Hello,

We build indexing tables and feed axes for packaging machines and need a brushless servo motor with a built-in holding brake and position encoder. We would take 3,000 a year. Our loads are heavy for their drive, so the axis only tunes well if the rotor itself has at least 7 kg cm² of inertia.

The motor runs from our 230 V drives, which give 10 A continuously and 30 A at peak. We need 4.5 Nm at stall, 14.5 Nm at peak, and 1.5 kW at 4,900 rpm. The drive reads a 2,000-line, 5 V encoder with index and commutation tracks, and a winding temperature sensor. The brake must hold 6 Nm with the power off and release from 24 V, which can sag by 10 %.

It is a 100 mm frame and bolts to an IEC FF115 face: 95 mm pilot, four M8 on a 115 mm circle. The shaft end is 19 k6 and reaches 40 mm beyond the face, with a 6 mm key and an M6 end thread. Belts pull with up to 600 N at the middle of the shaft end, and couplings push or pull with 150 N. At those loads and full speed the bearings should last 15,000 hours.

Our cables end in M23 plugs, one for power and one for signals. The outlets must turn by hand to face forward, sideways or rearward. Turned to the rear, no part of the motor may reach more than 215 mm behind the mounting face, or 110 mm above the shaft axis. One fitter lifts it into place, so keep it under 6.5 kg.

It sits on an aluminium plate about 300 mm square, in still air up to 40 °C, with coolant splash: IP65 please.

We aim to pay about €450. I assume you have a normal motor works, with winding, presses, machining, grinding, welding, sheet metal and painting, and the usual suppliers of forgings, castings, mouldings, extrusions, sintered parts, magnets, rubber and circuit boards.

Regards,
Head of machine design

## Design

**Inertia in a short body**

I start with the loads. The 600 N acts 20 mm ahead of the mounting face. With bearing centres 13 and 132.5 mm behind it, the front one carries 600 × 152.5 / 119.5 = 766 N and the rear one 166 N. At 4,900 rpm (513 rad/s), 1.5 kW means 3 Nm. At stall I need 4.5 Nm, and the peak of 14.5 Nm lasts only through an acceleration.

The rotor's outside diameter is 53 mm and its core 56 mm long. At 4.5 Nm that asks a shear of 4.5 / (2π × 0.0265² × 0.056) = 18 kPa at the air gap. Half the length would need twice the current loading, so I keep 56 mm.

Such a rotor is too light. The core gives 1.4 kg cm² and the magnets 1.0; shaft, brake hub and the rest add about 1.1. To reach 7 by lengthening the core, at 0.043 kg cm² per millimetre, I would need some 80 mm more, and the body with its rearward outlets would pass 215 mm. A steel disc 86 mm across and 18 mm long gives 4.3 kg cm² by itself. It sits ahead of the stator, where no lead has to pass, and is dished over the front bearing's boss. The total is about 7.8. At peak torque the disc takes 14.5 × 4.3 / 7.8 = 8 Nm, reversing, so it is shrunk onto the shaft as well as keyed.

**Turns between 230 V and 30 A**

I choose twelve teeth and eight poles, with one coil on each tooth. A full-ring lamination would be simpler to stack, but a winding needle would have to pass a slot opening of under 4 mm and keep a lane for itself in the slot. I split the ring into twelve segments, wind each in the open, and slide them together by tongue and groove. That takes 12 × 112 leaves of 0.5 mm, or four million a year. At that number and price only a progressive die makes sense, and it locks the leaves into packs as it blanks them.

Each coil has 125 turns of 0.51 mm wire, with four coils in parallel per phase and the phases in star. I estimate 0.59 Nm/A, so stall takes about 7.7 A with the seal's drag. The line voltage induced at full speed is 0.59 × 513 / √3 = 175 V. The slot would hold 145 turns, but they would induce 203 V and leave little for the winding's own drop. The peak takes about 27 A, as the iron begins to saturate. With 110 turns that would become 31 A, beyond the drive. So 125 lies between the two limits.

The magnets are N45UH arcs in two rows of eight. Cogging repeats every 15 degrees with twelve teeth and eight poles, so I set the rows 7.5 degrees apart. At full speed each 11 g magnet pulls outward with 0.011 × 513² × 0.024 = 69 N. The glass band over them, 0.5 mm thick, sees about 6 MPa. It runs 0.5 mm clear of the stator.

**The housing and its heat**

At stall the hot winding loses 3 × 7.7² × 0.55 = 98 W, which has to leave through the housing and the flange. The housing is aluminium. In steel the same 0.65 kg piece would weigh 1.9 kg and take the motor past 6.5 kg. A die-cast tube would need about 2 mm of draft a side over its 125 mm, all to be bored away, so I use an extrusion, whose die is also cheap. The customer's M8 bolts fill the corners, which leaves no place for long tie screws. Short M4 screws go into ribs of the extrusion instead: eight in front and four behind.

The stator is shrunk in by 0.09 mm and potted in epoxy. At a case temperature near 100 °C, aluminium outgrows steel by 11 × 10⁻⁶ × 90 × 80 = 0.08 mm, so the fit is nearly gone. The potting must then carry the peak: 14.5 Nm at a radius of 45 mm is 322 N, and the rear ring of epoxy alone, 15.5 mm long, sees 0.07 MPa, where a sound epoxy bond bears a few MPa even when hot.

The front flange and rear casting are A380 die castings, machined on their seats. At 3,000 a year this costs less than cutting bosses, tower and encoder room from billet.

**Bearings, and a brake round one of them**

In front, 766 N radially with 150 N of thrust and 80 N from the preload washer make an equivalent load of about 0.88 kN. A 6204, rated near 12.8 kN, would last about 11,000 hours. A 6304, near 15.9 kN, lasts about 20,000. It is fixed both ways by shoulders and retaining rings. The 6203 at the rear floats against the wave washer, and an O-ring keeps its outer ring from creeping.

The C45 shaft sees about 30 MPa, in the front bearing seat and in the ring groove beside it. With a notch factor of 3 for the groove that is 90 MPa, against a fatigue strength of some 250 MPa in reversed bending.

The brake is bought: spring-applied, 78 mm across and 25 mm long. Its springs press with 360 N on two faces at a mean radius of 27.5 mm; with a friction of 0.35 that gives 6.9 Nm, and it is rated 6.8. Behind the bearing it would add its full length. I put its magnet body round the bearing's boss, which saves about 12 mm. The friction disc's teeth clear the bearing's outer ring by 0.5 mm, so the brake comes off with the rear casting.

The encoder is bought too. One screw draws its hub onto a 1:10 cone at any angle, so it can be aligned with the winding; a thin flexure stops its body from turning.

**Getting the leads past the brake**

Twenty-four coil ends must become three phases and a star point. Hand-joined leads would be slow and hard to insulate, so the ends are wrapped round pins, which are soldered into a four-layer ring board behind the coils. Phase and thermistor leads run in a moulded channel through a notch in the brake's rim, and end in sockets that open into the encoder room. Each M23 connector brings its own harness, plugged in with the rear cover off. The earth lead has its own screw on the rear casting.

For IP65 there is a fluororubber lip seal, which meets 5.1 m/s at the shaft. O-rings on both spigots are squeezed by 17 %, the gasket under the connector plate by 20 %, and the sponge under the steel rear cover by 35 %.

**Putting it together**

The wound stator, with its board and lead channel, is shrunk into the housing and potted. The rear casting goes on with the brake already fitted. The finished rotor, carrying the front flange, is led in from the front with the brake released and a mandrel in the encoder's screw hole, because the magnets pull hard to one side. Encoder, plate, connectors, plugs and cover follow. The encoder is reached by removing the cover. Winding and board are changed together with the housing.

**Against the brief**

- 4.5 Nm at stall and 1.5 kW at 4,900 rpm in 40 °C air: to be tested.
- 14.5 Nm peak: to be tested; my estimate is barely above it. A shortfall would call for a longer core, for which 20 mm of room remain at the rear, with fewer turns to keep the induced voltage down.
- Drive current: 7.7 and 27 A by estimate, to be tested.
- Inertia: met, about 7.8 kg cm².
- Brake: 6 Nm met, at 6.8 rated. Release at 21.6 V is to be tested with a new lining and missed with a worn one: when hot, I expect it only up to a gap of 0.18 mm, against 0.15 when new, and the lining may wear by more than those 0.03 mm. Before release the brake's coil needs thicker wire, enough to free a hot, worn brake at 21.6 V without overheating the encoder. In the same groove the pull's ampere-turns grow with the wire's section, but the heat grows with its square. A gap of 0.25 mm, for instance, would take 0.25 / 0.18 = 1.4 times the section and turn the coil's 20 W into about 39 W. How far the lining wears, and which wire and coil space then keep the encoder below 120 °C, has to be worked out with the brake's maker. The model still has the thinner wire.
- Bearing life: met for fatigue, about 20,000 hours; the grease isn't specified yet, and its life in a hot motor is to be worked out with the bearing's maker and tested.
- Encoder signals: met, with 2,000 lines, index and eight-pole commutation tracks at 5 V.
- Thermistor: a 10 kΩ NTC is fitted; whether the drive reads that type has to be asked of the customer.
- Flange and shaft end: met, with a 95 mm pilot, four 9 mm holes on 115 mm, and 19 k6 by 40 mm with a 6 mm key and M6 thread. The M23 outlets have 8 and 17 contacts, and the customer has yet to confirm that the cables' plugs match. The flange is 98 mm square.
- Outlets forward, sideways and rearward: met, with each turning sideways to its own side. Inward, it stops against its neighbour.
- Room: met, with 195 mm behind the face when the outlets point rearward, and 98.5 mm above the axis.
- Mass: met, about 5.5 kg.
- IP65: to be tested.
- €450: not costed; suppliers' quotes and our own work have to be added up first. The single segment leaf, the extrusion, the die castings and the bought brake and encoder serve it.

Two weak spots follow from packing this much into the frame. The shrink fit is nearly used up when hot, so torque depends on the potting, whose bond must be proved at peak torque after heat cycles before release. And I expect the encoder to reach about 110 °C, where it is rated for 120. The brake's thicker wire will add some heat beside it, so this is to be tested at stall with the new coil.

design.py (build123d, millimetres) builds the pieces and their assembly, and ends with product, the parts list, where each made piece names the folder of its shop programs. Its other words: bodies: what moves as one, the first standing still; joins: how the copies of a body hold; joints: a tree, each at 0 in the pose drawn; after: joints that move first; holds_by: the pair that keeps a setting, or hand, or load; stops: copies that meet at the end of a range; springs: their two ends; cables: drawn only; order: each copy with the way it comes from, and how far; show: about six seconds of the product at work; stands: false if it is held, hung or bolted down; mounted: what a wall, door or bench holds; carries: the load of its use; yearly: how many are made in a year; spec: the ratings, loads, sizes and flows of such a product; drives: what moves each axis. Part 1 of 3:

FILE: design.py
"""Brushless servo motor: 100 mm frame, two magnet stacks, high inertia, 24 V brake, 2000-line encoder, two M23 swivel connectors.

Pieces on the shaft's axis are built with z along the shaft, y up and x toward the signal side.
Sizes named Z_... are stations along the shaft, from the mounting face.
"""
import functools
import math

from build123d import *


# Outside
FRAME, FRAME_R, FLANGE_T = 98, 5, 10.5
PILOT_D, PILOT_H = 95, 2.5  # IEC 60072 FF115
MOUNT_CIRCLE, MOUNT_HOLE = 115, 9  # IEC 60072 FF115
BODY, HOUSING_L, SHELL_R = 97, 125, 50
RIB_FOOT, RIB_EDGE, RIB_R, RIB_SLOPE, CORNER_R = 22.5, 32, 2.5, 1.4, 8.5
PORT_OUT, PORT_ALONG = 44.5, 26.5
NOTCH_DEPTH, NOTCH_R, NOTCH_MOUTH = 6.3, 3.75, 17.5
REAR_L, LUG_T, SCOOP_L, SCOOP_ANGLE, TOWER_R = 35.5, 3.2, 5, 42, 2.5
PAD_EDGE, PAD_FOOT, SKIRT_FRONT, SKIRT_REAR = 21.5, 43.5, 31.8, 28
TOWER_HALF, TOWER_FOOT, TOWER_TOP = 35, 31.5, 49.5
COVER_T, COVER_INSET, PLATE_T, PLATE_R = 1.5, 0.5, 9.5, 1
COVER_SCREWS = [(x * side, y) for x, y in ((29.5, 38), (28, -31)) for side in (-1, 1)]
GASKET_T, COVER_GAP, COVER_PAD_D = 1, 0.65, 4.6  # the cover bears on four pads and squeezes its sponge by 35 %
LABEL_SIDE, LABEL_R, LABEL_T, LABEL_AT = 23.5, 2, 0.1, (-4, -27.5)
RATING_SIZE, Z_RATING = (60, 20), -73
Z_SEAM = -FLANGE_T - HOUSING_L
Z_REAR = Z_SEAM - REAR_L

# Castings and mouldings
STOCK, DRAFT_OUT, DRAFT_LONG, DRAFT_IN, DRAFT_DEEP, CAST_R = 0.5, 1.5, 1, 4, 2, 1
LEAD_IN, MOULD_R = 0.5, 0.4

# Front end
HOUSING_BORE, FRONT_BORE, SPIGOT_L, SPIGOT_WALL, SPIGOT_PLAY = 90, 89, 5.5, 3, 0.04
CORD, GROOVE_DEEP, GROOVE_W, GROOVE_AT = 1.5, 1.25, 2, 1.5
SEAL, SEAL_FIT = (20, 35, 6), 0.2  # DIN 3760
FRONT_BEARING, REAR_BEARING = (20, 52, 15), (17, 40, 12)  # 6304 and 6203, clearance C3
SEAT_FIT = 0.025  # the front bearing is shrunk and bonded into the flange, N6
Z_SEAL, Z_FRONT_BEARING, Z_FRONT_BOSS = -3.5, -5.5, -24.5  # rear face, front face, end
FRONT_BOSS_D, SEAL_BOSS_D, SEAL_LIP_D, FRONT_RELIEF_D = 59, 42, 33, 45
RECESS_R, Z_RECESS, Z_WEB, FRONT_RIBS, FRONT_RIB_T = 44.3, -1.5, -7, 8, 3
CORING_R, CORING_W, CORING_HALF, CORING_DEEP = 50.1, 2.8, 6.5, 6  # beside each mounting hole
BORE_RING = (55, 2)  # DIN 472 52: groove and thickness
SHAFT_RING_T, RING_PLAY = 1.2, 0.1  # DIN 471

# Stator
TEETH, POLES = 12, 8
STATOR_BORE, STACK_L, Z_STACK = 54, 56, -41
SHRINK = 0.09  # the warm housing gains 0.08 on the core; the potting carries the torque too
LEAF, WELD_R = 0.5, 0.5
DIMPLE_D, DIMPLE_H, TOOTH_DIMPLES = 1.5, 0.25, [(31, 0), (36.5, 0)]  # half-sheared, they lock each leaf to the last in the die
TOOTH_W, SLOT_IN, SLOT_OUT, TIP = 8, 28.8, 39.5, (27.4, 5.4)
TONGUE_AT, TONGUE_R, PEG_AT, PEG_D, PEG_L, PEG_PLAY = 43, 1, 41.3, 2.5, 3, 0.15
CAP_FLOOR, CAP_WALL, CAP_INNER_H, CAP_OUTER_H, CAP_TAIL, CAP_RECESS = 2, 1.5, 6, 9, 2, (2, 0.4)
CAP_WALLS = [(SLOT_IN - CAP_WALL / 2, 6.8, CAP_INNER_H), (SLOT_OUT + CAP_WALL / 2, 10, CAP_OUTER_H)]  # middle, half width, height
PIN_AT, PIN_D, PIN_L, PIN_SUNK, PIN_FIT, POST_D, POST_H = (41.1, 4), 1.2, 7.5, 3, 0.01, 3.2, 6.5
LINER_T, LINER_R, LINER_OVER, LINER_LEGS = 0.25, 0.25, 1.2, (3.1, 10.4)  # the legs: along the tooth's tip, and the flap
TURNS, WIRE_D, COIL_GAP, SADDLE_R = 125, 0.58, 0.6, 0.8  # 0.51 wire over its grade 2 enamel; the slot holds 145 turns
BARB_PITCH, BARB_DEEP = 0.8, 0.1
WRAP_D, WRAP_H = PIN_D + 2 * WIRE_D, 2 * WIRE_D
COIL_WINDOW = (TOOTH_W + 2 * LINER_T, STACK_L + 2 * CAP_FLOOR)
BOARD_D, BOARD_BORE, BOARD_T, PIN_HOLE, CREEPAGE = 89, 56, 1.6, 1.4, 2.6
PHASE_D, PHASE_HOLE, PHASE_PITCH, PHASE_Y, THIN_D = 2.2, 1.8, 5.2, 36, 1.2
BEAD_AT, BEAD_ANGLE, BEAD_D, BEAD_L, BEAD_HOLE = 37, 75, 3, 4, 2.8
BEAD_NECK, BEAD_NECK_EDGE = 2.6, 0.1  # the end of its sleeves, bonded in the board's hole
GUARD_HALF, GUARD_FLOOR, GUARD_TOP, GUARD_T, GUARD_RIB, GUARD_NOSE, Z_GUARD_END = 12, 33.4, 39.8, 1.2, 3.2, 1.5, -143.5
GUARD_EAR, GUARD_PEG_X, GUARD_PEG_W, GUARD_PEG_HOLE = (16.5, 3), 14.5, 1.7, 2.2
Z_POT_FRONT, Z_POT_REAR, POT_BORE = -31, -112.5, STATOR_BORE + 0.4
Z_STACK_END = Z_STACK - STACK_L
Z_BOARD = Z_STACK_END - CAP_OUTER_H - BOARD_T
LAYERS = round(STACK_L / LEAF)

# Shaft and rotor
SHAFT_D, SHAFT_L, Z_SHOULDER = 19, 40, 4.5  # 19 k6; its tip and its shoulder from the mounting face
END_TAP, END_TAP_CENTRE = (6, 16), 1.2  # DIN 332 D M6
RELIEF_W, RELIEF_DEEP = 1, 0.3
OUTPUT_KEY, KEY_SEAT, Z_KEY = (6, 6, 24), 3.5, 26.5  # DIN 6885 B
KEY = (6, 6, 14)  # DIN 6885 A, under disc and brake hub
TRACK_D = 19.95  # the seal's track, h11, which the bearing passes without touching
DISC_BORE, COLLAR_D, CORE_BORE, HUB_BORE = 27, 30, 25, 22
STUB_D, TAPER, TAPER_L, Z_TAPER, STUB_TAP = 10, 0.1, 12, -145, (4, 10.5)  # the encoder's 1:10 cone
BEARING_FIT, CORE_FIT, DISC_FIT, SLIP = 0.01, 0.05, 0.04, 0.02
LEAF_BORE = CORE_BORE + 2 * CORE_FIT  # punched to size; the packs slide on and are bonded
CORE_KEY, CORE_KEY_SEAT, CORE_KEYWAY = (4, 4, 50), 2.5, 1.8
CORE_R, NIB_W, NIB_H, SKEW, CORE_DIMPLES = 22, 1.4, 0.7, 7.5, (30, 150, 270)
MAGNET_T, MAGNET_EDGE, BAND_T = 4, 1.6, 0.5
BALANCE_D, BALANCE_T, BALANCE_CIRCLE, BALANCE_HOLES, BALANCE_HOLE_D = 52, 2.5, 37, 12, 4
DISC_D, DISC_L, DISC_HUB, DISC_RECESS, Z_DISC, HUB_KEYWAY = 86, 18, (44, 6), (62, 7.5), -36, 2.8  # hub and recess: across and long

# Brake
BRAKE_D, BRAKE_BORE, BRAKE_BODY_L, BRAKE_CIRCLE, BRAKE_GAP = 78, 47, 14, 70, 0.15
BRAKE_COIL, BRAKE_NOTCH = (27, 31.5, 11), (2 * GUARD_HALF + 1.2, GUARD_FLOOR - 0.4)  # the notch's width and floor
ARMATURE_T, LINING_D, LINING_T, COUNTER_T = 4, 63, 4, 3
HUB_L, HUB_NECK, HUB_ROOT, HUB_TIP, HUB_TEETH, Z_HUB = 16, (32, 8), 20.5, 22.5, 20, -106  # the rear bearing passes inside the friction disc's teeth
SPACER_D, SPRING_D, SPRING_SUNK = 5, 5, 10
BRAKE_SCREWS, SPACERS, SPRINGS = (30, 150, 270), (45, 165, 285), range(0, 360, 60)
BRAKE_SOCKET_R, BRAKE_SOCKET_ANGLE = 30.3, 120
Z_BRAKE, Z_BULKHEAD, Z_REAR_BEARING, WAVE_GAP, WAVE_WASHER = -139, -143, -126.5, 2, (33.5, 39.5)
Z_ARMATURE = Z_BRAKE + BRAKE_BODY_L + BRAKE_GAP
Z_COUNTER = Z_ARMATURE + ARMATURE_T + LINING_T
Z_SEAT_RING = Z_REAR_BEARING - REAR_BEARING[2] / 2

# Encoder and the room behind the bulkhead
ROOM = [(14.5, -44.5), (24.5, -36.5), (24.5, -27.5), (34.3, -27.5), (39, -23.5), (44.5, -23.5), (44.5, 14.5), (31, 30), (31, 33.5), (26, 36), (26, 40), (31, 42), (31, 46)]
ROOF_RIB_W, ROOF_RIB_H = 5.2, 5  # keeps the plate screws' holes blind
REAR_CORES, REAR_CORE_D = [(29, 39.5, 6.5), (43.5, -27, 9)], 4.6  # place and depth, under the housing's ribs; the upper pair ends short of the sealed room
WINDOW_R, WINDOW_HALF, WINDOW_CORNER, STUB_HOLE = (27, 41.9), 21, 4.5, 26
ENCODER_D, ENCODER_L, ENCODER_HUB_D, ENCODER_PAD = 49.8, 17, 14, (20, 1.2)
TETHER_CIRCLE, TETHER_T, TETHER_SWING, BOSS_D, BOSS_H = 63, 0.4, 15, 8, 2
TETHER_FRAME, TETHER_FRAME_R, TETHER_WINDOW, STRAP_W, STRAP_OFF, STRAP_LUG = 45, 12, 28, 1.5, 2, 5
EARTH_AT, EARTH_H, LUG_SIZE, LUG_TURN = (-37.5, -15), 4, (8, 0.8, 11), 12  # outside the tether's sweep
PLUG_ANGLE, PLUG_W, PLUG_T, PLUG_R, PLUG_PITCH = 65, 10.5, 4.4, (12, 18, 24), 1.25
Z_TETHER = Z_BULKHEAD - BOSS_H - TETHER_T
Z_ENCODER = Z_TETHER - ENCODER_PAD[1]

# Plugs of the two harnesses; each passes through its connector's lead sleeve
PHASE_WAYS, PAIR_WAYS = (3, 4, 12.4, 4.8), (2, 2.5, 6, 4)  # ways, pitch, width, height
JACK_L, BRAKE_JACK_L, JACK_WALL, PLUG_NOSE, PLUG_GRIP, JACK_LUG = 10, 6, 0.7, 5, 6, (3, 4)

# Connectors: M23 x 1 right-angle receptacles on a 19.8 mm screw square
SOCKET_PITCH, SOCKET_BASE, SOCKET_SCREWS, SOCKET_FOOT, SOCKET_PAD_H, SOCKET_NECK_H = 33, 26, 19.8, 2.5, 10, 13
SOCKET_AXIS, SOCKET_BACK, SOCKET_MOUTH, BARREL_D, RISER_D = 26.5, 12.5, 41.5, 25, 23.5
SOCKET_COLLAR, SOCKET_THREAD, MOUTH_BORE = (26, 24, 28), (23, 30, 37.5), 20.8
SOCKET_BORE, SOCKET_CHAMFER, SOCKET_RING, INSERT_SPAN, CONTACT_SPAN = 15, 0.3, 16, (18, 27), (14, 40)
LEAD_SLEEVE = (13.2, 15.2)  # bore and outside
PLATE_SCREW_X, PLATE_COUNTERBORE, ROOF_SLOT, ROOF_SLOT_DEEP = 13.5, (6, 4), (49, 16), 10
REBATE_W, REBATE_DEEP, REBATE_ROOM = 3, 0.8, 0.3  # the plate bears on metal and squeezes its gasket by 20 %
Z_PLATE = Z_SEAM - REAR_L / 2
PLATE_TOP = TOWER_TOP + PLATE_T

TAP_DRILL = {3: 2.5, 4: 3.3, 6: 5}
CLEARANCE = {3: 3.4, 4: 4.5}
COUNTERSINK = {3: 6.72, 4: 8.96}  # ISO 10642
PITCH = {3: 0.5, 4: 0.7, 6: 1}
PORT_TAP, SOCKET_TAP, COVER_TAP, ROOF_TAP = 13, 6.5, 8, 5.3  # thread lengths
TAP_RUNOUT = 3  # pitches drilled past the thread
FROM_CORNER = (Align.CENTER, Align.CENTER, Align.MIN)
FROM_TOP = (Align.CENTER, Align.CENTER, Align.MAX)


def polar(radius, angle):
    return radius * math.cos(math.radians(angle)), radius * math.sin(math.radians(angle))


def lean(depth, angle):
    return depth * math.tan(math.radians(angle))


def both_sides(half):
    return [*half, *[(-x, y) for x, y in reversed(half)]]


def inset_corners(corners, by):
    """The corners of a counter-clockwise polygon whose sides have all moved inward."""
    points = [Vector(p) for p in corners]
    inward = [(b - a).normalized().rotate(Axis.Z, 90) for a, b in zip(points, points[1:] + points[:1])]
    return [p + (inward[k - 1] + inward[k]) * (by / (1 + inward[k - 1].dot(inward[k]))) for k, p in enumerate(points)]


PORTS = [(a * p, b * q) for p, q in ((PORT_OUT, PORT_ALONG), (PORT_ALONG, PORT_OUT)) for a in (-1, 1) for b in (-1, 1)]
REAR_PORTS = [(side * x, y) for x, y in ((PORT_OUT, PORT_ALONG), (PORT_ALONG, -PORT_OUT)) for side in (-1, 1)]
MOUNT_HOLES = [polar(MOUNT_CIRCLE / 2, a) for a in range(45, 360, 90)]
BRAKE_HOLES = [polar(BRAKE_CIRCLE / 2, a) for a in BRAKE_SCREWS]
TETHER_HOLES = [(side * TETHER_CIRCLE / 2, 0) for side in (-1, 1)]
SOCKETS = [(0, side * SOCKET_PITCH / 2) for side in (-1, 1)]
SOCKET_CORNERS = [(a * SOCKET_SCREWS / 2, b * SOCKET_SCREWS / 2) for a in (-1, 1) for b in (-1, 1)]
SOCKET_HOLES = [(x, y + centre) for _, centre in SOCKETS for x, y in SOCKET_CORNERS]
PLATE_HOLES = [(side * PLATE_SCREW_X, centre) for _, centre in SOCKETS for side in (-1, 1)]
POWER_PINS = [(0, 0), *[polar(5.8, a) for a in (-5, 70, 145)]]
BRAKE_PINS = [polar(6.2, a) for a in (200, 233, 267, 300)]
SIGNAL_PINS = [*[polar(6.8, 90 + k * 360 / 11) for k in range(11)], *[polar(3.5, 90 + k * 72) for k in range(5)], (0, 0)]


def half_section(*points):
    """A profile of (radius, z) points to revolve about z; a third number rounds that corner."""
    with BuildSketch(Plane.XZ) as section:
        Polygon(*[p[:2] for p in points], align=None)
        for p in points:
            if len(p) > 2:
                fillet(section.vertices().sort_by_distance(p[:2])[0], p[2])
    return section.sketch


def ring_section(bore, outside, low, high, edge=0):
    a, b = bore / 2, outside / 2
    if not edge:
        return half_section((a, low), (b, low), (b, high), (a, high))
    return half_section((a + edge, low), (b - edge, low), (b, low + edge), (b, high - edge), (b - edge, high), (a + edge, high), (a, high - edge), (a, low + edge))


def tapped_section(size, length):
    """A blind tapped hole that goes down from z = 0, with its drill's run-out and point."""
    core, deep = TAP_DRILL[size] / 2, length + TAP_RUNOUT * PITCH[size]
    return half_section((0, 0), (size / 2, 0), (size / 2, -length), (core, -length), (core, -deep), (0, -deep - lean(core, 20)))


@functools.cache
def tapped_hole(size, length):
    with BuildPart() as hole:
        revolve(tapped_section(size, length), Axis.Z)
    return hole.part


def spigot_cut(bore, root, way):
    """What the lathe takes from a casting's joint face and spigot: O-ring groove and lead-in included."""
    r, floor = (bore - SPIGOT_PLAY) / 2, bore / 2 - GROOVE_DEEP
    steps = [(FRAME, 0), (r, 0), (r, GROOVE_AT), (floor, GROOVE_AT), (floor, GROOVE_AT + GROOVE_W), (r, GROOVE_AT + GROOVE_W), (r, SPIGOT_L - LEAD_IN),
             (r - LEAD_IN, SPIGOT_L), (r - 2 * SPIGOT_WALL, SPIGOT_L), (r - 2 * SPIGOT_WALL, SPIGOT_L + 2), (FRAME, SPIGOT_L + 2)]
    return half_section(*[(x, root + way * h) for x, h in steps])


# ---------------------------------------------------------------- housing

def side_grooves(reach):
    """The two grooves of one side, open outward as far as reach."""
    with BuildSketch() as groove:
        Polygon((BODY / 2 - 5, 10), (reach, 10), (reach, RIB_FOOT + 2 * RIB_SLOPE), (BODY / 2 + 2, RIB_FOOT + 2 * RIB_SLOPE), (BODY / 2 - 5, RIB_FOOT - 5 * RIB_SLOPE), align=None)
        Circle(SHELL_R, mode=Mode.SUBTRACT)
        fillet([v for v in groove.vertices() if RIB_FOOT - 5 < v.Y < RIB_FOOT], 3)
        mirror(about=Plane.XZ)
    return groove.sketch


def housing_outline():
    with BuildSketch() as outline:
        Rectangle(BODY, 2 * RIB_EDGE)
        Rectangle(2 * RIB_EDGE, BODY)
        fillet([v for v in outline.vertices() if abs(abs(v.X) - abs(v.Y)) < 0.1], CORNER_R)
        fillet([v for v in outline.vertices() if max(abs(v.X), abs(v.Y)) > BODY / 2 - 0.1], RIB_R)
        with PolarLocations(0, 4):
            add(side_grooves(BODY), mode=Mode.SUBTRACT)
        fillet([v for v in outline.vertices() if abs(min(abs(v.X), abs(v.Y)) - RIB_FOOT) < 0.01], 3)
    return outline.sketch


def make_housing():
    """Extruded; z = 0 is its rear end. The stator is shrunk in from there, up to the relieved step in the bore."""
    step, rear, front = Z_STACK - Z_SEAM, HOUSING_BORE / 2, FRONT_BORE / 2
    with BuildPart() as housing:
        extrude(housing_outline(), HOUSING_L)
        revolve(half_section((0, 0), (rear + LEAD_IN, 0), (rear, 2 * LEAD_IN), (rear, step), (front, step), (front, HOUSING_L - 2 * LEAD_IN),
                             (front + LEAD_IN, HOUSING_L), (0, HOUSING_L)), Axis.Z, mode=Mode.SUBTRACT)
        revolve(ring_section(FRONT_BORE, HOUSING_BORE + 2 * RELIEF_DEEP, step - RELIEF_W, step), Axis.Z, mode=Mode.SUBTRACT)
        with Locations(*[Pos(x, y, HOUSING_L) for x, y in PORTS], *[Pos(x, y) * Rot(180, 0, 0) for x, y in REAR_PORTS]):
            add(tapped_hole(4, PORT_TAP), mode=Mode.SUBTRACT)
    return housing.part


# ---------------------------------------------------------------- front flange

def notch_outline():
    """The two screw notches of one side, at their floor."""
    edge = FRAME / 2
    away = Vector(edge - PORT_OUT, NOTCH_MOUTH - PORT_ALONG)
    flank = away.normalized().rotate(Axis.Z, math.degrees(math.asin(NOTCH_R / away.length)))
    touch = Vector(PORT_OUT, PORT_ALONG) + flank.rotate(Axis.Z, -90) * NOTCH_R
    with BuildSketch(Plane.XY.offset(-NOTCH_DEPTH)) as notch:
        with BuildLine():
            slope = Line(Vector(edge, NOTCH_MOUTH) + flank * 4, touch)
            RadiusArc(touch, (PORT_OUT, PORT_ALONG + NOTCH_R), NOTCH_R)
            Polyline((PORT_OUT, PORT_ALONG + NOTCH_R), ((slope @ 0).X, PORT_ALONG + NOTCH_R), slope @ 0)
        make_face()
        mirror(about=Plane.XZ)
    return notch.sketch


def pocket_outline():
    """One of the pockets between the ribs of the front face, at its mouth."""
    with BuildSketch(Plane.XY.offset(Z_RECESS)) as pocket:
        Circle(RECESS_R - 1.1)
        Circle(FRONT_BOSS_D / 2 + 0.5, mode=Mode.SUBTRACT)
        apex, half = FRONT_RIB_T / 2 / math.sin(math.pi / FRONT_RIBS), lean(FRAME, 180 / FRONT_RIBS)
        Polygon((apex, 0), (apex + FRAME, -half), (apex + FRAME, half), align=None, mode=Mode.INTERSECT)
        fillet(pocket.vertices(), 2.5)
    return pocket.sketch


@functools.cache
def flange_casting():
    """The flange as it leaves the die, which parts at its back face."""
    back, top, end = -FLANGE_T - STOCK, PILOT_H + STOCK, Z_FRONT_BOSS - STOCK
    spigot, tip, boss = FRONT_BORE / 2, -FLANGE_T - SPIGOT_L - STOCK, FRONT_BOSS_D / 2
    seat, seal, slope = FRONT_BEARING[1] / 2 - STOCK / 2, SEAL_LIP_D / 2 - STOCK / 2, lean(1, DRAFT_IN)
    with BuildPart() as pocket:
        extrude(pocket_outline(), Z_RECESS - Z_WEB, dir=(0, 0, -1), taper=DRAFT_IN)
        fillet(pocket.edges().group_by(Axis.Z)[0], CAST_R)
    with BuildPart() as coring:
        with BuildSketch(Plane.XY.offset(STOCK)):
            SlotArc(Edge.make_circle(CORING_R, start_angle=-CORING_HALF, end_angle=CORING_HALF), CORING_W)
        extrude(amount=-CORING_DEEP - STOCK)
        draft(coring.faces().filter_by(Plane.XY, reverse=True), Plane.XY.offset(STOCK), -DRAFT_IN)
        fillet(coring.edges().group_by(Axis.Z)[0], 0.8)
    with BuildPart() as casting:
        with BuildSketch(Plane.XY.offset(back)):
            RectangleRounded(FRAME, FRAME, FRAME_R)
        extrude(amount=STOCK - back, taper=DRAFT_OUT)
        revolve(half_section((0, 0), (PILOT_D / 2 + STOCK, 0), (PILOT_D / 2 + STOCK / 2, top), (0, top)), Axis.Z)
        revolve(half_section((0, top), (0, back), (seal + 0.2, back), (seal, Z_SEAL), (seal + 0.6, top), (SEAL_BOSS_D / 2 - 0.3, top), (SEAL_BOSS_D / 2, Z_RECESS, CAST_R),
                             (RECESS_R, Z_RECESS, CAST_R), (RECESS_R + 0.4, top), (RECESS_R + 0.4, top + 1), (0, top + 1)), Axis.Z, mode=Mode.SUBTRACT)
        revolve(half_section((seal + 1, back + 1), (seal + 1, end), (boss - 0.4, end), (boss, back, 2), (spigot - SPIGOT_WALL - 0.4, back, CAST_R), (spigot - SPIGOT_WALL, tip),
                             (spigot + STOCK / 2, tip), (spigot + STOCK, back, CAST_R), (spigot + 2, back), (spigot + 2, back + 1)), Axis.Z)
        revolve(half_section((0, end), (seat, end), (seat - slope * (Z_FRONT_BEARING - end) * 0.6, Z_FRONT_BEARING - STOCK, CAST_R), (seal + 0.15, Z_FRONT_BEARING - STOCK), (seal, Z_SEAL), (0, Z_SEAL)),
                Axis.Z, mode=Mode.SUBTRACT)
        with PolarLocations(0, FRONT_RIBS, start_angle=180 / FRONT_RIBS):
            add(pocket.part, mode=Mode.SUBTRACT)
        for turn in range(0, 360, 90):
            extrude(notch_outline().rotate(Axis.Z, turn), NOTCH_DEPTH + top, dir=(0, 0, 1), taper=-2 * DRAFT_OUT, mode=Mode.SUBTRACT)
        with PolarLocations(0, 4, start_angle=45):
            add(coring.part, mode=Mode.SUBTRACT)
        with Locations(*[(x, y, back) for x, y in MOUNT_HOLES]):
            Cone(MOUNT_HOLE / 2 - 0.9, MOUNT_HOLE / 2 - 0.25, STOCK - back, align=FROM_CORNER, mode=Mode.SUBTRACT)
    return casting.part


def make_front_flange():
    """z = 0 is the mounting face."""
    pilot, seal, seat, groove = PILOT_D / 2, SEAL[1] / 2, (FRONT_BEARING[1] - SEAT_FIT) / 2, BORE_RING[0] / 2
    ring = Z_FRONT_BEARING - FRONT_BEARING[2]
    relief, ring_end = Z_FRONT_BEARING + LEAD_IN, ring - BORE_RING[1] - RING_PLAY
    with BuildPart() as flange:
        add(flange_casting())
        revolve(half_section((FRAME, 0), (FRAME, PILOT_H + 1), (0, PILOT_H + 1), (0, Z_FRONT_BOSS - 1), (FRONT_BOSS_D / 2 + 1, Z_FRONT_BOSS - 1), (FRONT_BOSS_D / 2 + 1, Z_FRONT_BOSS),
                             (seat + LEAD_IN, Z_FRONT_BOSS), (seat, Z_FRONT_BOSS + LEAD_IN), (seat, ring_end), (groove, ring_end), (groove, ring), (seat, ring),
                             (seat, Z_FRONT_BEARING), (FRONT_RELIEF_D / 2, Z_FRONT_BEARING), (FRONT_RELIEF_D / 2, relief), (SEAL_LIP_D / 2, relief), (SEAL_LIP_D / 2, Z_SEAL),
                             (seal, Z_SEAL), (seal, PILOT_H - 2 * LEAD_IN), (seal + LEAD_IN, PILOT_H), (pilot - LEAD_IN, PILOT_H), (pilot, PILOT_H - LEAD_IN), (pilot, 0)),
                Axis.Z, mode=Mode.SUBTRACT)
        revolve(spigot_cut(FRONT_BORE, -FLANGE_T, -1), Axis.Z, mode=Mode.SUBTRACT)
        with Locations(*MOUNT_HOLES):
            Hole(MOUNT_HOLE / 2)
        with Locations(*PORTS):
            Hole(CLEARANCE[4] / 2)
    return flange.part


# ---------------------------------------------------------------- rear casting, plate and cover

REAR_RADII = [3.2, 2, 2, 3.2, 3, 2, 2]


def rear_corners(skirt, top):
    """The rear casting's section: flat pads on three sides, corners cut back for the screws, the tower on top."""
    foot = PAD_EDGE + (PAD_FOOT - skirt) * (TOWER_FOOT - PAD_EDGE) / (PAD_FOOT - TOWER_HALF)
    return both_sides([(PAD_EDGE, -BODY / 2), (PAD_EDGE, -PAD_FOOT), (foot, -skirt), (BODY / 2, -skirt), (BODY / 2, PAD_EDGE), (PAD_FOOT, PAD_EDGE), (TOWER_HALF, TOWER_FOOT), (TOWER_HALF, top)])


def rear_shell(top, end):
    """The outside behind the lugs; the lower edge of each side pad climbs toward the cover."""
    corners = rear_corners(SKIRT_FRONT, top)
    parting = Plane.XY.offset(-LUG_T)
    with BuildPart() as shell:
        with BuildSketch(parting):
            Polygon(*corners, align=None)
        extrude(amount=end + LUG_T)
        draft([f for f in shell.faces().filter_by(Plane.XY, reverse=True) if abs(f.center().Y + SKIRT_FRONT) > 0.1], parting, -DRAFT_LONG)
        draft([f for f in shell.faces() if abs(f.center().Y + SKIRT_FRONT) < 0.1], parting, -math.degrees(math.atan2(SKIRT_FRONT - SKIRT_REAR + REAR_INSET, REAR_L - LUG_T)))
        for (x, y), radius in zip(corners, REAR_RADII):
            lengthwise = shell.edges().filter_by(lambda e: abs(e.tangent_at().Z) > 0.9)
            fillet([lengthwise.sort_by_distance((side * x, y, -LUG_T))[0] for side in (-1, 1)], radius)
    return shell.part


def rear_room(end, floor):
    """The encoder's room, with the bosses of the cover screws and the plate screws."""
    with BuildPart() as room:
        with BuildSketch(Plane.XY.offset(end)):
            Polygon(*both_sides(ROOM), align=None)
            with Locations(*[(x, ROOM[-1][1]) for _, x in SOCKETS]):
                Rectangle(ROOF_RIB_W, 2 * ROOF_RIB_H, mode=Mode.SUBTRACT)
        extrude(amount=floor - end)
        draft(room.faces().filter_by(Plane.XY, reverse=True), Plane.XY.offset(end), DRAFT_DEEP)
        fillet(room.edges().filter_by(lambda e: abs(e.tangent_at().Z) > 0.9), CAST_R)
        fillet(room.edges().group_by(Axis.Z)[-1], 0.8)
    return room.part


def scoops():
    """The housing's grooves run out behind the lugs, on both sides and below."""
    with BuildPart() as side:
        extrude(Pos(0, 0, -LUG_T) * side_grooves(2 * BODY), SCOOP_L / math.cos(math.radians(SCOOP_ANGLE)), dir=(lean(1, SCOOP_ANGLE), 0, -1))
    return [Rot(0, 0, turn) * side.part for turn in (0, 180, 270)]


def window_outline(z, inset=0):
    with BuildSketch(Plane.XY.offset(z)) as window:
        Circle(WINDOW_R[1] - inset)
        Circle(WINDOW_R[0] + inset, mode=Mode.SUBTRACT)
        Rectangle(2 * (WINDOW_HALF - inset), FRAME, align=(Align.CENTER, Align.MIN), mode=Mode.INTERSECT)
        fillet(window.vertices(), WINDOW_CORNER - inset)
    return window.sketch


def rear_coring(deep):
    """A cored hole that goes in from the joint face."""
    with BuildPart() as coring:
        revolve(half_section((0, STOCK), (REAR_CORE_D / 2, STOCK), (REAR_CORE_D / 2 - lean(deep, DRAFT_IN), -deep, CAST_R), (0, -deep)), Axis.Z)
    return coring.part


def roof_slot(wider):
    return [size + 2 * wider for size in ROOF_SLOT]


REAR_INSET = lean(REAR_L - LUG_T, DRAFT_LONG)
ROOF_HOLES = [(y, x + Z_PLATE - Z_SEAM) for x, y in PLATE_HOLES]


@functools.cache
def rear_casting():
    """The rear casting as it leaves the die, which parts behind the lugs."""
    end, floor, seat, top = -REAR_L - STOCK, Z_BULKHEAD - Z_SEAM, Z_BRAKE - Z_SEAM + STOCK, TOWER_TOP + 2 * STOCK
    spigot, tip, boss, nose = HOUSING_BORE / 2, SPIGOT_L + STOCK, BRAKE_BORE / 2, Z_REAR_BEARING - Z_SEAM + STOCK
    bore, bottom = REAR_BEARING[1] / 2 - STOCK / 2, Z_REAR_BEARING - Z_SEAM - REAR_BEARING[2] - WAVE_GAP + STOCK
    with BuildPart() as lugs:
        extrude(Pos(0, 0, -LUG_T) * housing_outline(), LUG_T + STOCK)
        draft(lugs.faces().filter_by(Plane.XY, reverse=True), Plane.XY.offset(-LUG_T), DRAFT_OUT)
    with BuildPart() as tower:
        with BuildSketch(Plane.XY.offset(-LUG_T)):
            with Locations((0, top)):
                Rectangle(2 * TOWER_HALF, top - TOWER_FOOT + 5, align=(Align.CENTER, Align.MAX))
        extrude(amount=LUG_T + STOCK, taper=DRAFT_OUT)
        fillet(tower.edges().filter_by(Axis.Y).group_by(Axis.Z)[-1], TOWER_R)
    with BuildPart() as casting:
        add(rear_shell(top, end))
        add(scoops(), mode=Mode.SUBTRACT)
        add([lugs.part, tower.part])
        add(rear_room(end, floor), mode=Mode.SUBTRACT)
        revolve(half_section((0, 0), (spigot + 2, 0), (spigot + 2, STOCK), (spigot + STOCK, STOCK, CAST_R), (spigot + STOCK / 2, tip), (0, tip)), Axis.Z)
        revolve(half_section((0, tip), (0, seat), (spigot - SPIGOT_WALL - 0.8, seat, CAST_R), (spigot - SPIGOT_WALL - STOCK / 2, tip)), Axis.Z, mode=Mode.SUBTRACT)
        revolve(half_section((0, seat - 1), (boss + 2, seat - 1), (boss + 2, seat), (boss + STOCK + 0.1, seat, CAST_R), (boss + STOCK / 2, nose), (0, nose)), Axis.Z)
        revolve(half_section((0, nose), (0, floor), (STUB_HOLE / 2, floor), (STUB_HOLE / 2 + 0.3, bottom), (bore - 0.7, bottom, CAST_R), (bore, nose)), Axis.Z, mode=Mode.SUBTRACT)
        with Locations(*[(x, y, end) for x, y in COVER_SCREWS]):
            Cone(COVER_PAD_D / 2 + STOCK / 2, COVER_PAD_D / 2 + STOCK, COVER_GAP, align=FROM_TOP)
        for x, y, deep in REAR_CORES:
            with Locations((x, y), (-x, y)):
                add(rear_coring(deep), mode=Mode.SUBTRACT)
        for (x, y), high in (*[(at, BOSS_H) for at in TETHER_HOLES], (EARTH_AT, EARTH_H)):
            with Locations((x, y, floor)):
                Cone(BOSS_D / 2, BOSS_D / 2 + lean(high + STOCK, 2 * DRAFT_IN), high + STOCK, align=FROM_TOP)
    return casting.part


def make_rear_casting():
    """z = 0 is the face that meets the housing."""
    floor, seat, nose = Z_BULKHEAD - Z_SEAM, Z_BRAKE - Z_SEAM, Z_REAR_BEARING - Z_SEAM
    boss, bore, wall = (BRAKE_BORE - SPIGOT_PLAY) / 2, (REAR_BEARING[1] + SLIP) / 2, HOUSING_BORE / 2 - SPIGOT_WALL
    bottom = nose - REAR_BEARING[2] - WAVE_GAP
    with BuildPart() as casting:
        add(rear_casting())
        revolve(spigot_cut(HOUSING_BORE, 0, 1), Axis.Z, mode=Mode.SUBTRACT)
        revolve(half_section((0, nose + 1), (0, bottom), (bore, bottom), (bore, nose - LEAD_IN), (bore + LEAD_IN, nose), (boss - LEAD_IN, nose), (boss, nose - LEAD_IN),
                             (boss, seat), (wall, seat), (wall, SPIGOT_L - LEAD_IN), (wall + LEAD_IN, SPIGOT_L), (wall + LEAD_IN, nose + 1)), Axis.Z, mode=Mode.SUBTRACT)
        with Locations((0, 0, Z_SEAT_RING - Z_SEAM)):
            Cylinder(REAR_BEARING[1] / 2 + GROOVE_DEEP, GROOVE_W, mode=Mode.SUBTRACT)
        extrude(window_outline(seat), seat - floor + 2 * CAST_R, dir=(0, 0, -1), mode=Mode.SUBTRACT)
        with Locations((0, 0, -REAR_L)):
            Box(2 * FRAME, 2 * FRAME, 2, align=FROM_TOP, mode=Mode.SUBTRACT)
        with Locations(*[(x, y, -REAR_L) for x, y in COVER_SCREWS]):
            Cylinder(COVER_PAD_D / 2, COVER_GAP, align=FROM_TOP)
        with Locations(*REAR_PORTS, *BRAKE_HOLES):
            Cylinder(CLEARANCE[4] / 2, -2 * floor, mode=Mode.SUBTRACT)
        with Locations(*[(x, y, floor) for x, y in BRAKE_HOLES]):
            Cone(COUNTERSINK[4] / 2, 0, COUNTERSINK[4] / 2, align=FROM_CORNER, mode=Mode.SUBTRACT)
        for (x, y), high, size in (*[(at, BOSS_H, 3) for at in TETHER_HOLES], (EARTH_AT, EARTH_H, 4)):
            with Locations((x, y, floor - high)):
                Cylinder(BOSS_D / 2 + 1, 1, align=FROM_TOP, mode=Mode.SUBTRACT)
                Cylinder(size / 2, seat - floor + high + TAP_RUNOUT * PITCH[size], align=FROM_CORNER, mode=Mode.SUBTRACT)
        with Locations(*[Pos(x, y, -REAR_L - COVER_GAP) * Rot(180, 0, 0) for x, y in COVER_SCREWS]):
            add(tapped_hole(3, COVER_TAP), mode=Mode.SUBTRACT)
        with Locations((0, TOWER_TOP)):
            Box(FRAME, 5, FRAME, align=(Align.CENTER, Align.MIN, Align.CENTER), mode=Mode.SUBTRACT)
        for wider, deep in ((0, ROOF_SLOT_DEEP), (REBATE_W, REBATE_DEEP)):
            with BuildSketch(Plane((0, TOWER_TOP, Z_PLATE - Z_SEAM), (1, 0, 0), (0, -1, 0))):
                SlotOverall(*roof_slot(wider))
            extrude(amount=deep, mode=Mode.SUBTRACT)
        with Locations(*[Pos(x, TOWER_TOP, z) * Rot(-90, 0, 0) for x, z in ROOF_HOLES]):
            add(tapped_hole(3, ROOF_TAP), mode=Mode.SUBTRACT)
    return casting.part


def make_connector_plate():
    """x along the shaft, z up from its underside."""
    with BuildPart() as plate:
        with BuildSketch():
            RectangleRounded(REAR_L, 2 * TOWER_HALF, PLATE_R)
        extrude(amount=PLATE_T)
        with Locations(*[(x, y, PLATE_T) for x, y in SOCKETS]):
            CounterSinkHole(SOCKET_BORE / 2, SOCKET_BORE / 2 + SOCKET_CHAMFER, counter_sink_angle=90)
        with Locations(*[(x, y, PLATE_T) for x, y in PLATE_HOLES]):
            CounterBoreHole(CLEARANCE[3] / 2, PLATE_COUNTERBORE[0] / 2, PLATE_COUNTERBORE[1])
        with Locations(*[(x, y, PLATE_T) for x, y in SOCKET_HOLES]):
            add(tapped_hole(3, SOCKET_TAP), mode=Mode.SUBTRACT)
    return plate.part


def make_plate_gasket():
    with BuildPart() as gasket:
        with BuildSketch():
            SlotOverall(*roof_slot(REBATE_W - REBATE_ROOM), rotation=90)
            SlotOverall(*ROOF_SLOT, rotation=90, mode=Mode.SUBTRACT)
        extrude(amount=GASKET_T)
    return gasket.part


def cover_outline(inset, hole):
    corners = inset_corners(rear_corners(SKIRT_REAR, TOWER_TOP - 0.5), REAR_INSET + inset)
    with BuildSketch() as outline:
        Polygon(*corners, align=None)
        for corner, radius in zip(corners, [*REAR_RADII, 2, 2, *REAR_RADII[::-1]]):
            fillet(outline.vertices().sort_by_distance(corner)[0], radius)
        with Locations(*COVER_SCREWS):
            Circle(hole / 2, mode=Mode.SUBTRACT)
    return outline.sketch


def make_rear_cover():
    with BuildPart() as cover:
        extrude(cover_outline(COVER_INSET, CLEARANCE[3]), COVER_T)
    return cover.part


def make_cover_gasket():
    with BuildPart() as gasket:
        with BuildSketch() as opening:
            Polygon(*inset_corners(both_sides(ROOM), 0.3), align=None)
            with Locations(*COVER_SCREWS):
                Circle(5, mode=Mode.SUBTRACT)
        extrude(cover_outline(0, COVER_PAD_D + 0.2), GASKET_T)
        extrude(opening.sketch, GASKET_T, dir=(0, 0, 1), mode=Mode.SUBTRACT)
    return gasket.part


def make_warning_label():
    with BuildPart() as label:
        with BuildSketch() as outline:
            RegularPolygon(LABEL_SIDE / math.sqrt(3), 3, rotation=90)
            fillet(outline.vertices(), LABEL_R)
        extrude(amount=LABEL_T)
    return label.part


def make_rating_label():
    with BuildPart() as label:
        with BuildSketch():
            RectangleRounded(*RATING_SIZE, LABEL_R)
        extrude(amount=LABEL_T)
    return label.part


# ---------------------------------------------------------------- stator: x runs outward along the tooth, z along the shaft

SEAM = 180 / TEETH


def make_stator_lamination():
    """One leaf of a segment, with two interlocks, notched so that the laser seams stay under the shrink fit."""
    outer, half = (HOUSING_BORE + SHRINK) / 2, TOOTH_W / 2
    side = [(TIP[0] - 4, TIP[1] - lean(4, SEAM)), TIP, (SLOT_IN, half), (SLOT_OUT, half), (SLOT_OUT, lean(SLOT_OUT, SEAM)), (outer, lean(outer, SEAM))]
    with BuildPart() as leaf:
        with BuildSketch() as outline:
            Polygon(*[(x, -y) for x, y in side], (outer + 2, 0), *reversed(side), align=None)
            Circle(outer, mode=Mode.INTERSECT)
            Circle(STATOR_BORE / 2, mode=Mode.SUBTRACT)
            fillet([v for v in outline.vertices() if v.X < SLOT_IN + 0.1 or abs(abs(v.Y) - half) < 0.1], 0.3)
            with Locations(polar(TONGUE_AT, SEAM)):
                Circle(TONGUE_R - SLIP)
            with Locations(polar(TONGUE_AT, -SEAM)):
                Circle(TONGUE_R, mode=Mode.SUBTRACT)
            with Locations((PEG_AT, 0)):
                Circle(PEG_D / 2, mode=Mode.SUBTRACT)
            with Locations(*[polar(outer, a) for a in (-SEAM, 0, SEAM)]):
                Circle(WELD_R, mode=Mode.SUBTRACT)
        extrude(amount=LEAF)
        with Locations(*TOOTH_DIMPLES):
            Cylinder(DIMPLE_D / 2, LEAF + DIMPLE_H, align=FROM_CORNER)
            Cylinder(DIMPLE_D / 2, DIMPLE_H, align=FROM_CORNER, mode=Mode.SUBTRACT)
    return leaf.part


@functools.cache
def make_tooth_insulator():
    """The cap on each end of a tooth: a saddle between two walls, a peg for the yoke, two posts for terminal pins, room for the end leaf's interlocks."""
    posts = [(PIN_AT[0], side * PIN_AT[1]) for side in (-1, 1)]
    with BuildPart() as cap:
        with BuildSketch():
            with Locations((CAP_WALLS[0][0], 0)):
                Rectangle(PEG_AT + CAP_TAIL - CAP_WALLS[0][0], TOOTH_W, align=(Align.MIN, Align.CENTER))
        extrude(amount=CAP_FLOOR)
        fillet(cap.edges().filter_by(Axis.X).group_by(Axis.Z)[-1], SADDLE_R)
        for middle, half, high in CAP_WALLS:
            with BuildSketch():
                with Locations((middle, 0)):
                    RectangleRounded(CAP_WALL, 2 * half, 0.4)
            extrude(amount=high, taper=1)
        fillet([e for e in cap.edges().filter_by(Axis.Y) if abs(e.center().Z - CAP_FLOOR) < 0.01 and e.center().X < SLOT_OUT + 0.1], MOULD_R)
        with Locations(*posts):
            Cone(POST_D / 2, POST_D / 2 - lean(POST_H, 1), POST_H, align=FROM_CORNER)
        with BuildSketch(Plane.YZ.offset(SLOT_OUT - 1)):
            with Locations(*[(y, POST_H) for _, y in posts]):
                Trapezoid(WRAP_D + 0.8, CAP_OUTER_H - POST_H, 85, rotation=180, align=(Align.CENTER, Align.MAX))
        extrude(amount=CAP_WALL + 2, mode=Mode.SUBTRACT)
        with Locations(*[(x, y, POST_H) for x, y in posts]):
            Cylinder((PIN_D - PIN_FIT) / 2, PIN_SUNK, align=FROM_TOP, mode=Mode.SUBTRACT)
        with Locations((PEG_AT, 0)):
            Cylinder((PEG_D - PEG_PLAY) / 2, PEG_L, align=FROM_TOP)
        chamfer(cap.edges().group_by(Axis.Z)[0], 0.3)
        with Locations(*TOOTH_DIMPLES):
            Cylinder(CAP_RECESS[0] / 2, CAP_RECESS[1], align=FROM_CORNER, mode=Mode.SUBTRACT)
    return cap.part


def coil_build(x):
    """How deep the turns lie at x along the tooth: they fill their half of each slot."""
    return lean(x, SEAM) - COIL_GAP / 2 - COIL_WINDOW[0] / 2


def liner_corners():
    """The middle of the liner's paper, from the tooth's tip along flank and yoke, and back over the coil."""
    half = LINER_T / 2
    near, far = SLOT_IN + half, SLOT_OUT - half
    fold = Vector(far, LINER_T + coil_build(far) + half / math.cos(math.radians(SEAM)))
    return [Vector(near, half + LINER_LEGS[0]), Vector(near, half), Vector(far, half), fold, fold - Vector(polar(LINER_LEGS[1], SEAM))]


@functools.cache
def make_slot_liner():
    """Wraps one side of a coil; its flap is folded down after winding and parts the phases. y = 0 lies on the flank, z = 0 is the middle of the stack."""
    with BuildPart() as liner:
        with BuildSketch():
            with BuildLine():
                FilletPolyline(*liner_corners(), radius=LINER_R + LINER_T / 2)
            trace(line_width=LINER_T)
        extrude(amount=STACK_L / 2 + LINER_OVER, both=True)
    return liner.part


def coil_section(x):
    """The outside of a coil at x along the tooth."""
    build = coil_build(x)
    with BuildSketch(Plane.YZ.offset(x)) as section:
        RectangleRounded(COIL_WINDOW[0] + 2 * build, COIL_WINDOW[1] + 2 * build, build + SADDLE_R)
    return section.sketch


@functools.cache
def make_coil():
    """The turns on one tooth, each end wrapped twice round its terminal pin; z = 0 is the middle of the stack."""
    wraps = [(PIN_AT[0], side * PIN_AT[1], -STACK_L / 2 - POST_H - WRAP_H / 2) for side in (-1, 1)]
    with BuildPart() as coil:
        extrude(coil_section(SLOT_OUT - LINER_T), SLOT_OUT - SLOT_IN - 2 * LINER_T, dir=(-1, 0, 0), taper=SEAM)
        with BuildSketch(Plane.YZ):
            RectangleRounded(*COIL_WINDOW, SADDLE_R)
        extrude(amount=SLOT_OUT, mode=Mode.SUBTRACT)
        fillet(coil.faces().filter_by(Plane.YZ).edges(), WIRE_D / 2)
        with BuildSketch(Plane.YZ.offset(SLOT_OUT - 1)):
            with Locations(*[wrap[1:] for wrap in wraps]):
                Circle(WIRE_D / 2)
        extrude(amount=PIN_AT[0] - SLOT_OUT + 1)
        with Locations(*wraps):
            Cylinder(WRAP_D / 2, WRAP_H)
            Cylinder(PIN_D / 2, WRAP_H, mode=Mode.SUBTRACT)
    return coil.part


def make_terminal_pin():
    """Two barbs hold it in its post. Their crests bite 0.07 into the plastic, and are drawn flush with the shank"""
    r, root = PIN_D / 2, PIN_D / 2 - BARB_DEEP
    teeth = [p for k in range(3) for p in ((root, k * BARB_PITCH), (r, (k + 0.7) * BARB_PITCH), (r, (k + 1) * BARB_PITCH))]
    with BuildPart() as pin:
        revolve(half_section((0, 0), *teeth[:-1], (r, PIN_L), (0, PIN_L)), Axis.Z)
    return pin.part


TOOTH_ANGLES = [k * 360 / TEETH for k in range(TEETH)]
PIN_PLACES = [Vector(PIN_AT[0], side * PIN_AT[1]).rotate(Axis.Z, a) for a in TOOTH_ANGLES for side in (-1, 1)]
GUARD_LANES = [(GUARD_T - GUARD_HALF, GUARD_RIB - GUARD_T / 2), (GUARD_RIB + GUARD_T / 2, GUARD_HALF - GUARD_T)]  # power, then signal
POWER_LANE, SIGNAL_LANE = (sum(lane) / 2 for lane in GUARD_LANES)
GUARD_PEGS = [(side * GUARD_PEG_X, GUARD_FLOOR + GUARD_T / 2) for side in (-1, 1)]
PHASE_PADS = {phase: (POWER_LANE + k * PHASE_PITCH, PHASE_Y) for k, phase in enumerate("UVW", -1)}
BEAD_SPOT = polar(BEAD_AT, BEAD_ANGLE)
BEAD_LEADS = [(BEAD_SPOT[0] + side * THIN_D / 2, BEAD_SPOT[1]) for side in (-1, 1)]


def make_connection_board():
    """The ring that joins the coils in star: one copper plane for each phase and one for the star point. The thermistor's sleeves sit in a bare hole, clear of all copper."""
    with BuildPart() as board:
        with BuildSketch():
            Circle(BOARD_D / 2)
            Circle(BOARD_BORE / 2, mode=Mode.SUBTRACT)
            for places, hole in ((PIN_PLACES, PIN_HOLE), (PHASE_PADS.values(), PHASE_HOLE), ([BEAD_SPOT], BEAD_HOLE), (GUARD_PEGS, GUARD_PEG_HOLE)):
                with Locations(*places):
                    Circle(hole / 2, mode=Mode.SUBTRACT)
        extrude(amount=BOARD_T)
    return board.part


def make_thermistor():
    """A bead in two sleeves, which neck down over its leads and sit in the board's hole; z = 0 is the board's face toward the coils."""
    neck = BEAD_NECK / 2
    with BuildPart() as bead:
        revolve(half_section((0, -BOARD_T), (neck - BEAD_NECK_EDGE, -BOARD_T), (neck, BEAD_NECK_EDGE - BOARD_T), (neck, 0), (BEAD_D / 2, 0), (BEAD_D / 2, BEAD_L, 0.4 * BEAD_D), (0, BEAD_L)), Axis.Z)
    return bead.part


GUARD_L = Z_BOARD - Z_GUARD_END

@functools.cache
def make_lead_guard():
    """A channel that carries the leads past the brake and ends in their sockets, with a rib between power and signal.

    Two pegs set it on the board and two ears key it in the potting; the brake's notch and the bulkhead's window hold its other end. z = 0 lies on the board.
    """
    floor, peg = Plane((0, GUARD_FLOOR, 0), (-1, 0, 0), (0, 1, 0)), GUARD_PEG_W / 2
    half = [(GUARD_HALF, -GUARD_L), (GUARD_HALF, -GUARD_EAR[1]), (GUARD_EAR[0], -GUARD_EAR[1]), (GUARD_EAR[0], 0), (GUARD_PEG_X + peg, 0), (GUARD_PEG_X + peg, BOARD_T - MOULD_R),
            (GUARD_PEG_X + peg - MOULD_R, BOARD_T), (GUARD_PEG_X - peg + MOULD_R, BOARD_T), (GUARD_PEG_X - peg, BOARD_T - MOULD_R), (GUARD_PEG_X - peg, 0)]
    with BuildPart() as guard:
        with BuildSketch(floor):
            Polygon(*both_sides(half), align=None)
            with Locations(*[(-x, JACK_L / 2 - GUARD_L) for x in (POWER_LANE, SIGNAL_LANE)]):
                Rectangle(*JACK_LUG, mode=Mode.SUBTRACT)
        extrude(amount=GUARD_T)
        with BuildSketch(floor.offset(GUARD_T)):
            with Locations(*[(-x, -GUARD_L / 2) for x in (GUARD_T / 2 - GUARD_HALF, GUARD_RIB, GUARD_HALF - GUARD_T / 2)]):
                Rectangle(GUARD_T, GUARD_L)
        extrude(amount=GUARD_TOP - GUARD_FLOOR - GUARD_T, taper=DRAFT_LONG)
        chamfer(guard.edges().filter_by(Axis.X).group_by(Axis.Y)[-1].group_by(Axis.Z)[0], GUARD_NOSE)
    return guard.part


def tooth_places():
    """Where the caps, liners, coil and pins of one tooth lie."""
    middle, over = Pos(0, 0, Z_STACK - STACK_L / 2), Rot(180, 0, 0)
    return {"caps": [Pos(0, 0, Z_STACK), Pos(0, 0, Z_STACK_END) * over],
            "liners": [middle * Pos(0, TOOTH_W / 2), middle * over * Pos(0, TOOTH_W / 2)],
            "coils": [middle],
            "pins": [Pos(PIN_AT[0], side * PIN_AT[1], Z_STACK_END - POST_H + PIN_SUNK) * over for side in (-1, 1)]}


BEAD_PLACE = Pos(*BEAD_SPOT, Z_BOARD + BOARD_T)


def make_potting():
    """Epoxy round the end turns, the board and the guard's foot, and between the teeth's tips; z = 0 is the mounting face."""
    bore, tip = POT_BORE / 2, [(TIP[0] - 2, TIP[1] - lean(2, SEAM)), TIP, (SLOT_IN, TIP[1])]
    with BuildPart() as tooth:
        extrude(coil_section(SLOT_OUT), SLOT_OUT - SLOT_IN, dir=(-1, 0, 0), taper=SEAM)
        with BuildSketch():
            Polygon(*[(x, -y) for x, y in tip], *reversed(tip), align=None)
        extrude(amount=STACK_L / 2, both=True)
        for middle, half, high in CAP_WALLS:
            with Locations((middle, 0)):
                Box(CAP_WALL, 2 * half, STACK_L + 2 * high)
        with Locations(*[(PIN_AT[0], side * PIN_AT[1]) for side in (-1, 1)]):
            Cylinder(POST_D / 2 + SLIP, STACK_L + 2 * POST_H)
            Cylinder(WRAP_D / 2, STACK_L / 2 + POST_H + WRAP_H, align=FROM_TOP)
            Cylinder(PIN_D / 2, STACK_L / 2 + POST_H - PIN_SUNK + PIN_L, align=FROM_TOP)
        with Locations((PEG_AT, 0)):
            Box(2 * CAP_TAIL, TOOTH_W, STACK_L + 2 * CAP_FLOOR)
    with BuildPart() as potting:
        revolve(half_section((bore, Z_POT_REAR), (HOUSING_BORE / 2, Z_POT_REAR), (HOUSING_BORE / 2, Z_STACK_END), (SLOT_OUT - 1, Z_STACK_END), (SLOT_OUT - 1, Z_STACK), (FRONT_BORE / 2, Z_STACK),
                             (FRONT_BORE / 2, Z_POT_FRONT), (bore, Z_POT_FRONT)), Axis.Z)
        with BuildSketch(Plane.XY.offset(Z_STACK - STACK_L / 2)):
            RegularPolygon(SLOT_OUT + SLIP, TEETH, major_radius=False, rotation=SEAM)
            RegularPolygon(SLOT_IN - SLIP, TEETH, major_radius=False, rotation=SEAM, mode=Mode.SUBTRACT)
        extrude(amount=STACK_L / 2 + LINER_OVER, both=True, mode=Mode.SUBTRACT)
        with Locations((0, 0, Z_STACK - STACK_L / 2)), PolarLocations(0, TEETH):
            add(tooth.part, mode=Mode.SUBTRACT)
        revolve(ring_section(BOARD_BORE, BOARD_D, Z_BOARD, Z_BOARD + BOARD_T), Axis.Z, mode=Mode.SUBTRACT)
        add(BEAD_PLACE * make_thermistor(), mode=Mode.SUBTRACT)
        add(Pos(0, 0, Z_BOARD) * make_lead_guard(), mode=Mode.SUBTRACT)
        for places, lead in ((PHASE_PADS.values(), PHASE_D), (BEAD_LEADS, THIN_D)):
            with Locations(*[(x, y, Z_BOARD) for x, y in places]):
                Cylinder(lead / 2 + 0.1, Z_BOARD - Z_POT_REAR, align=FROM_TOP, mode=Mode.SUBTRACT)
    return potting.part


# ---------------------------------------------------------------- rotor

Z_ABUTMENT = Z_FRONT_BEARING - FRONT_BEARING[2]
Z_CORE_SEAT = Z_STACK + BALANCE_T
Z_HUB_END = Z_HUB - HUB_L
Z_STUB = Z_REAR_BEARING - REAR_BEARING[2] - 1
Z_STUB_END = Z_TAPER - TAPER_L
# Each step of the shaft: diameter, from, to, lead-in. The shoulder behind the output end is square.
FRONT_STEPS = [(SHAFT_D + BEARING_FIT, SHAFT_L, Z_SHOULDER, LEAD_IN), (TRACK_D, Z_SHOULDER, Z_FRONT_BEARING, 0), (FRONT_BEARING[0] + BEARING_FIT, Z_FRONT_BEARING, Z_ABUTMENT, 0),
               (DISC_BORE + DISC_FIT, Z_ABUTMENT, Z_DISC, RELIEF_DEEP)]
REAR_STEPS = [(CORE_BORE + CORE_FIT, Z_CORE_SEAT, Z_HUB, LEAD_IN), (HUB_BORE - SLIP, Z_HUB, Z_REAR_BEARING, LEAD_IN), (REAR_BEARING[0] + BEARING_FIT, Z_REAR_BEARING, Z_STUB, LEAD_IN)]
# Each groove: diameter, lower flank, width. The relief before the shoulder, then two for DIN 471 rings.
SHAFT_GROOVES = [(SHAFT_D - 2 * RELIEF_DEEP, Z_SHOULDER, RELIEF_W), (FRONT_BEARING[0] - 1, Z_FRONT_BEARING, SHAFT_RING_T + RING_PLAY),
                 (HUB_BORE - 1, Z_HUB_END - SHAFT_RING_T - RING_PLAY, SHAFT_RING_T + RING_PLAY)]
# Each key seat: width, length, middle, height of its floor above the axis. The output's runs out at the tip.
KEY_SEATS = {"output": (OUTPUT_KEY[0] - SLIP, OUTPUT_KEY[2] + 1.5 * OUTPUT_KEY[0], Z_KEY + OUTPUT_KEY[0] / 4, SHAFT_D / 2 - KEY_SEAT),
             "disc": (KEY[0], KEY[2], Z_DISC + LEAD_IN + KEY[2] / 2, DISC_BORE / 2 - KEY_SEAT),
             "core": (CORE_KEY[0], CORE_KEY[2], Z_STACK - STACK_L / 2, CORE_BORE / 2 - CORE_KEY_SEAT),
             "hub": (KEY[0], KEY[2], Z_HUB - HUB_L / 2, HUB_BORE / 2 - KEY_SEAT)}


def cone_r(z):
    """The radius of the encoder's cone at a station."""
    return (STUB_D - TAPER * (Z_TAPER - z)) / 2


def shaft_profile():
    """(radius, z) from the output end over the collar to the encoder's cone."""
    points = []
    for d, start, end, lead in FRONT_STEPS:
        points += [*[(d / 2 - lead, start)] * bool(lead), (d / 2, start - lead), (d / 2, end)]
    points += [(COLLAR_D / 2, Z_DISC), (COLLAR_D / 2, Z_CORE_SEAT)]
    for d, start, end, lead in REAR_STEPS:
        points += [(d / 2, start), (d / 2, end + lead), (d / 2 - lead, end)]
    tip = cone_r(Z_STUB_END + RELIEF_DEEP)
    return [*points, (STUB_D / 2, Z_STUB), (STUB_D / 2, Z_TAPER), (tip, Z_STUB_END + RELIEF_DEEP), (tip - RELIEF_DEEP, Z_STUB_END)]


def make_shaft():
    """z = 0 lies in the mounting face; the key seats face +y."""
    with BuildPart() as shaft:
        revolve(half_section((0, SHAFT_L), *shaft_profile(), (0, Z_STUB_END)), Axis.Z)
        for d, low, width in SHAFT_GROOVES:
            revolve(ring_section(d, COLLAR_D, low, low + width), Axis.Z, mode=Mode.SUBTRACT)
        for width, length, middle, floor in KEY_SEATS.values():
            with BuildSketch(Plane((0, floor, middle), (0, 0, 1), (0, 1, 0))):
                SlotOverall(length, width)
            extrude(amount=width, mode=Mode.SUBTRACT)
        for end, (size, length) in ((Pos(0, 0, SHAFT_L), END_TAP), (Pos(0, 0, Z_STUB_END) * Rot(180, 0, 0), STUB_TAP)):
            with Locations(end):
                add(tapped_hole(size, length), mode=Mode.SUBTRACT)
                Cone(size / 2, size / 2 + lean(END_TAP_CENTRE, 30), END_TAP_CENTRE, align=FROM_TOP, mode=Mode.SUBTRACT)
    return shaft.part


def key_bar(width, high, length):
    with BuildPart() as key:
        with BuildSketch(Plane((0, 0, 0), (0, 0, 1), (0, 1, 0))):
            SlotOverall(length, width)
        extrude(amount=high)
        chamfer(key.edges().group_by(Axis.Y)[-1], 0.25)
    return key.part


def make_output_key():
    with BuildPart() as key:
        Box(*OUTPUT_KEY, align=(Align.CENTER, Align.MIN, Align.CENTER))
    return key.part


def make_disc_key():
    return key_bar(*KEY)


def make_hub_key():
    return key_bar(*KEY)


def make_core_key():
    return key_bar(*CORE_KEY)


def make_rotor_lamination():
    """Nibs space the magnets. The keyway lies half the skew off a pole, so the second pack is the first turned over.

    Three interlocks hold each pack together; the end leaves' lie in holes of the balance plates.
    """
    with BuildPart() as leaf:
        with BuildSketch():
            Circle(CORE_R)
            with PolarLocations(CORE_R, POLES, start_angle=(360 / POLES + SKEW) / 2):
                RectangleRounded(2 * NIB_H, NIB_W, 0.3)
            Circle(LEAF_BORE / 2, mode=Mode.SUBTRACT)
            RectangleRounded(CORE_KEY[0] + 2 * SLIP, CORE_BORE / 2 + CORE_KEYWAY, 0.25, align=(Align.CENTER, Align.MIN), mode=Mode.SUBTRACT)
        extrude(amount=LEAF)
        with Locations(*[polar(BALANCE_CIRCLE / 2, a) for a in CORE_DIMPLES]):
            Cylinder(DIMPLE_D / 2, LEAF + DIMPLE_H, align=FROM_CORNER)
            Cylinder(DIMPLE_D / 2, DIMPLE_H, align=FROM_CORNER, mode=Mode.SUBTRACT)
    return leaf.part
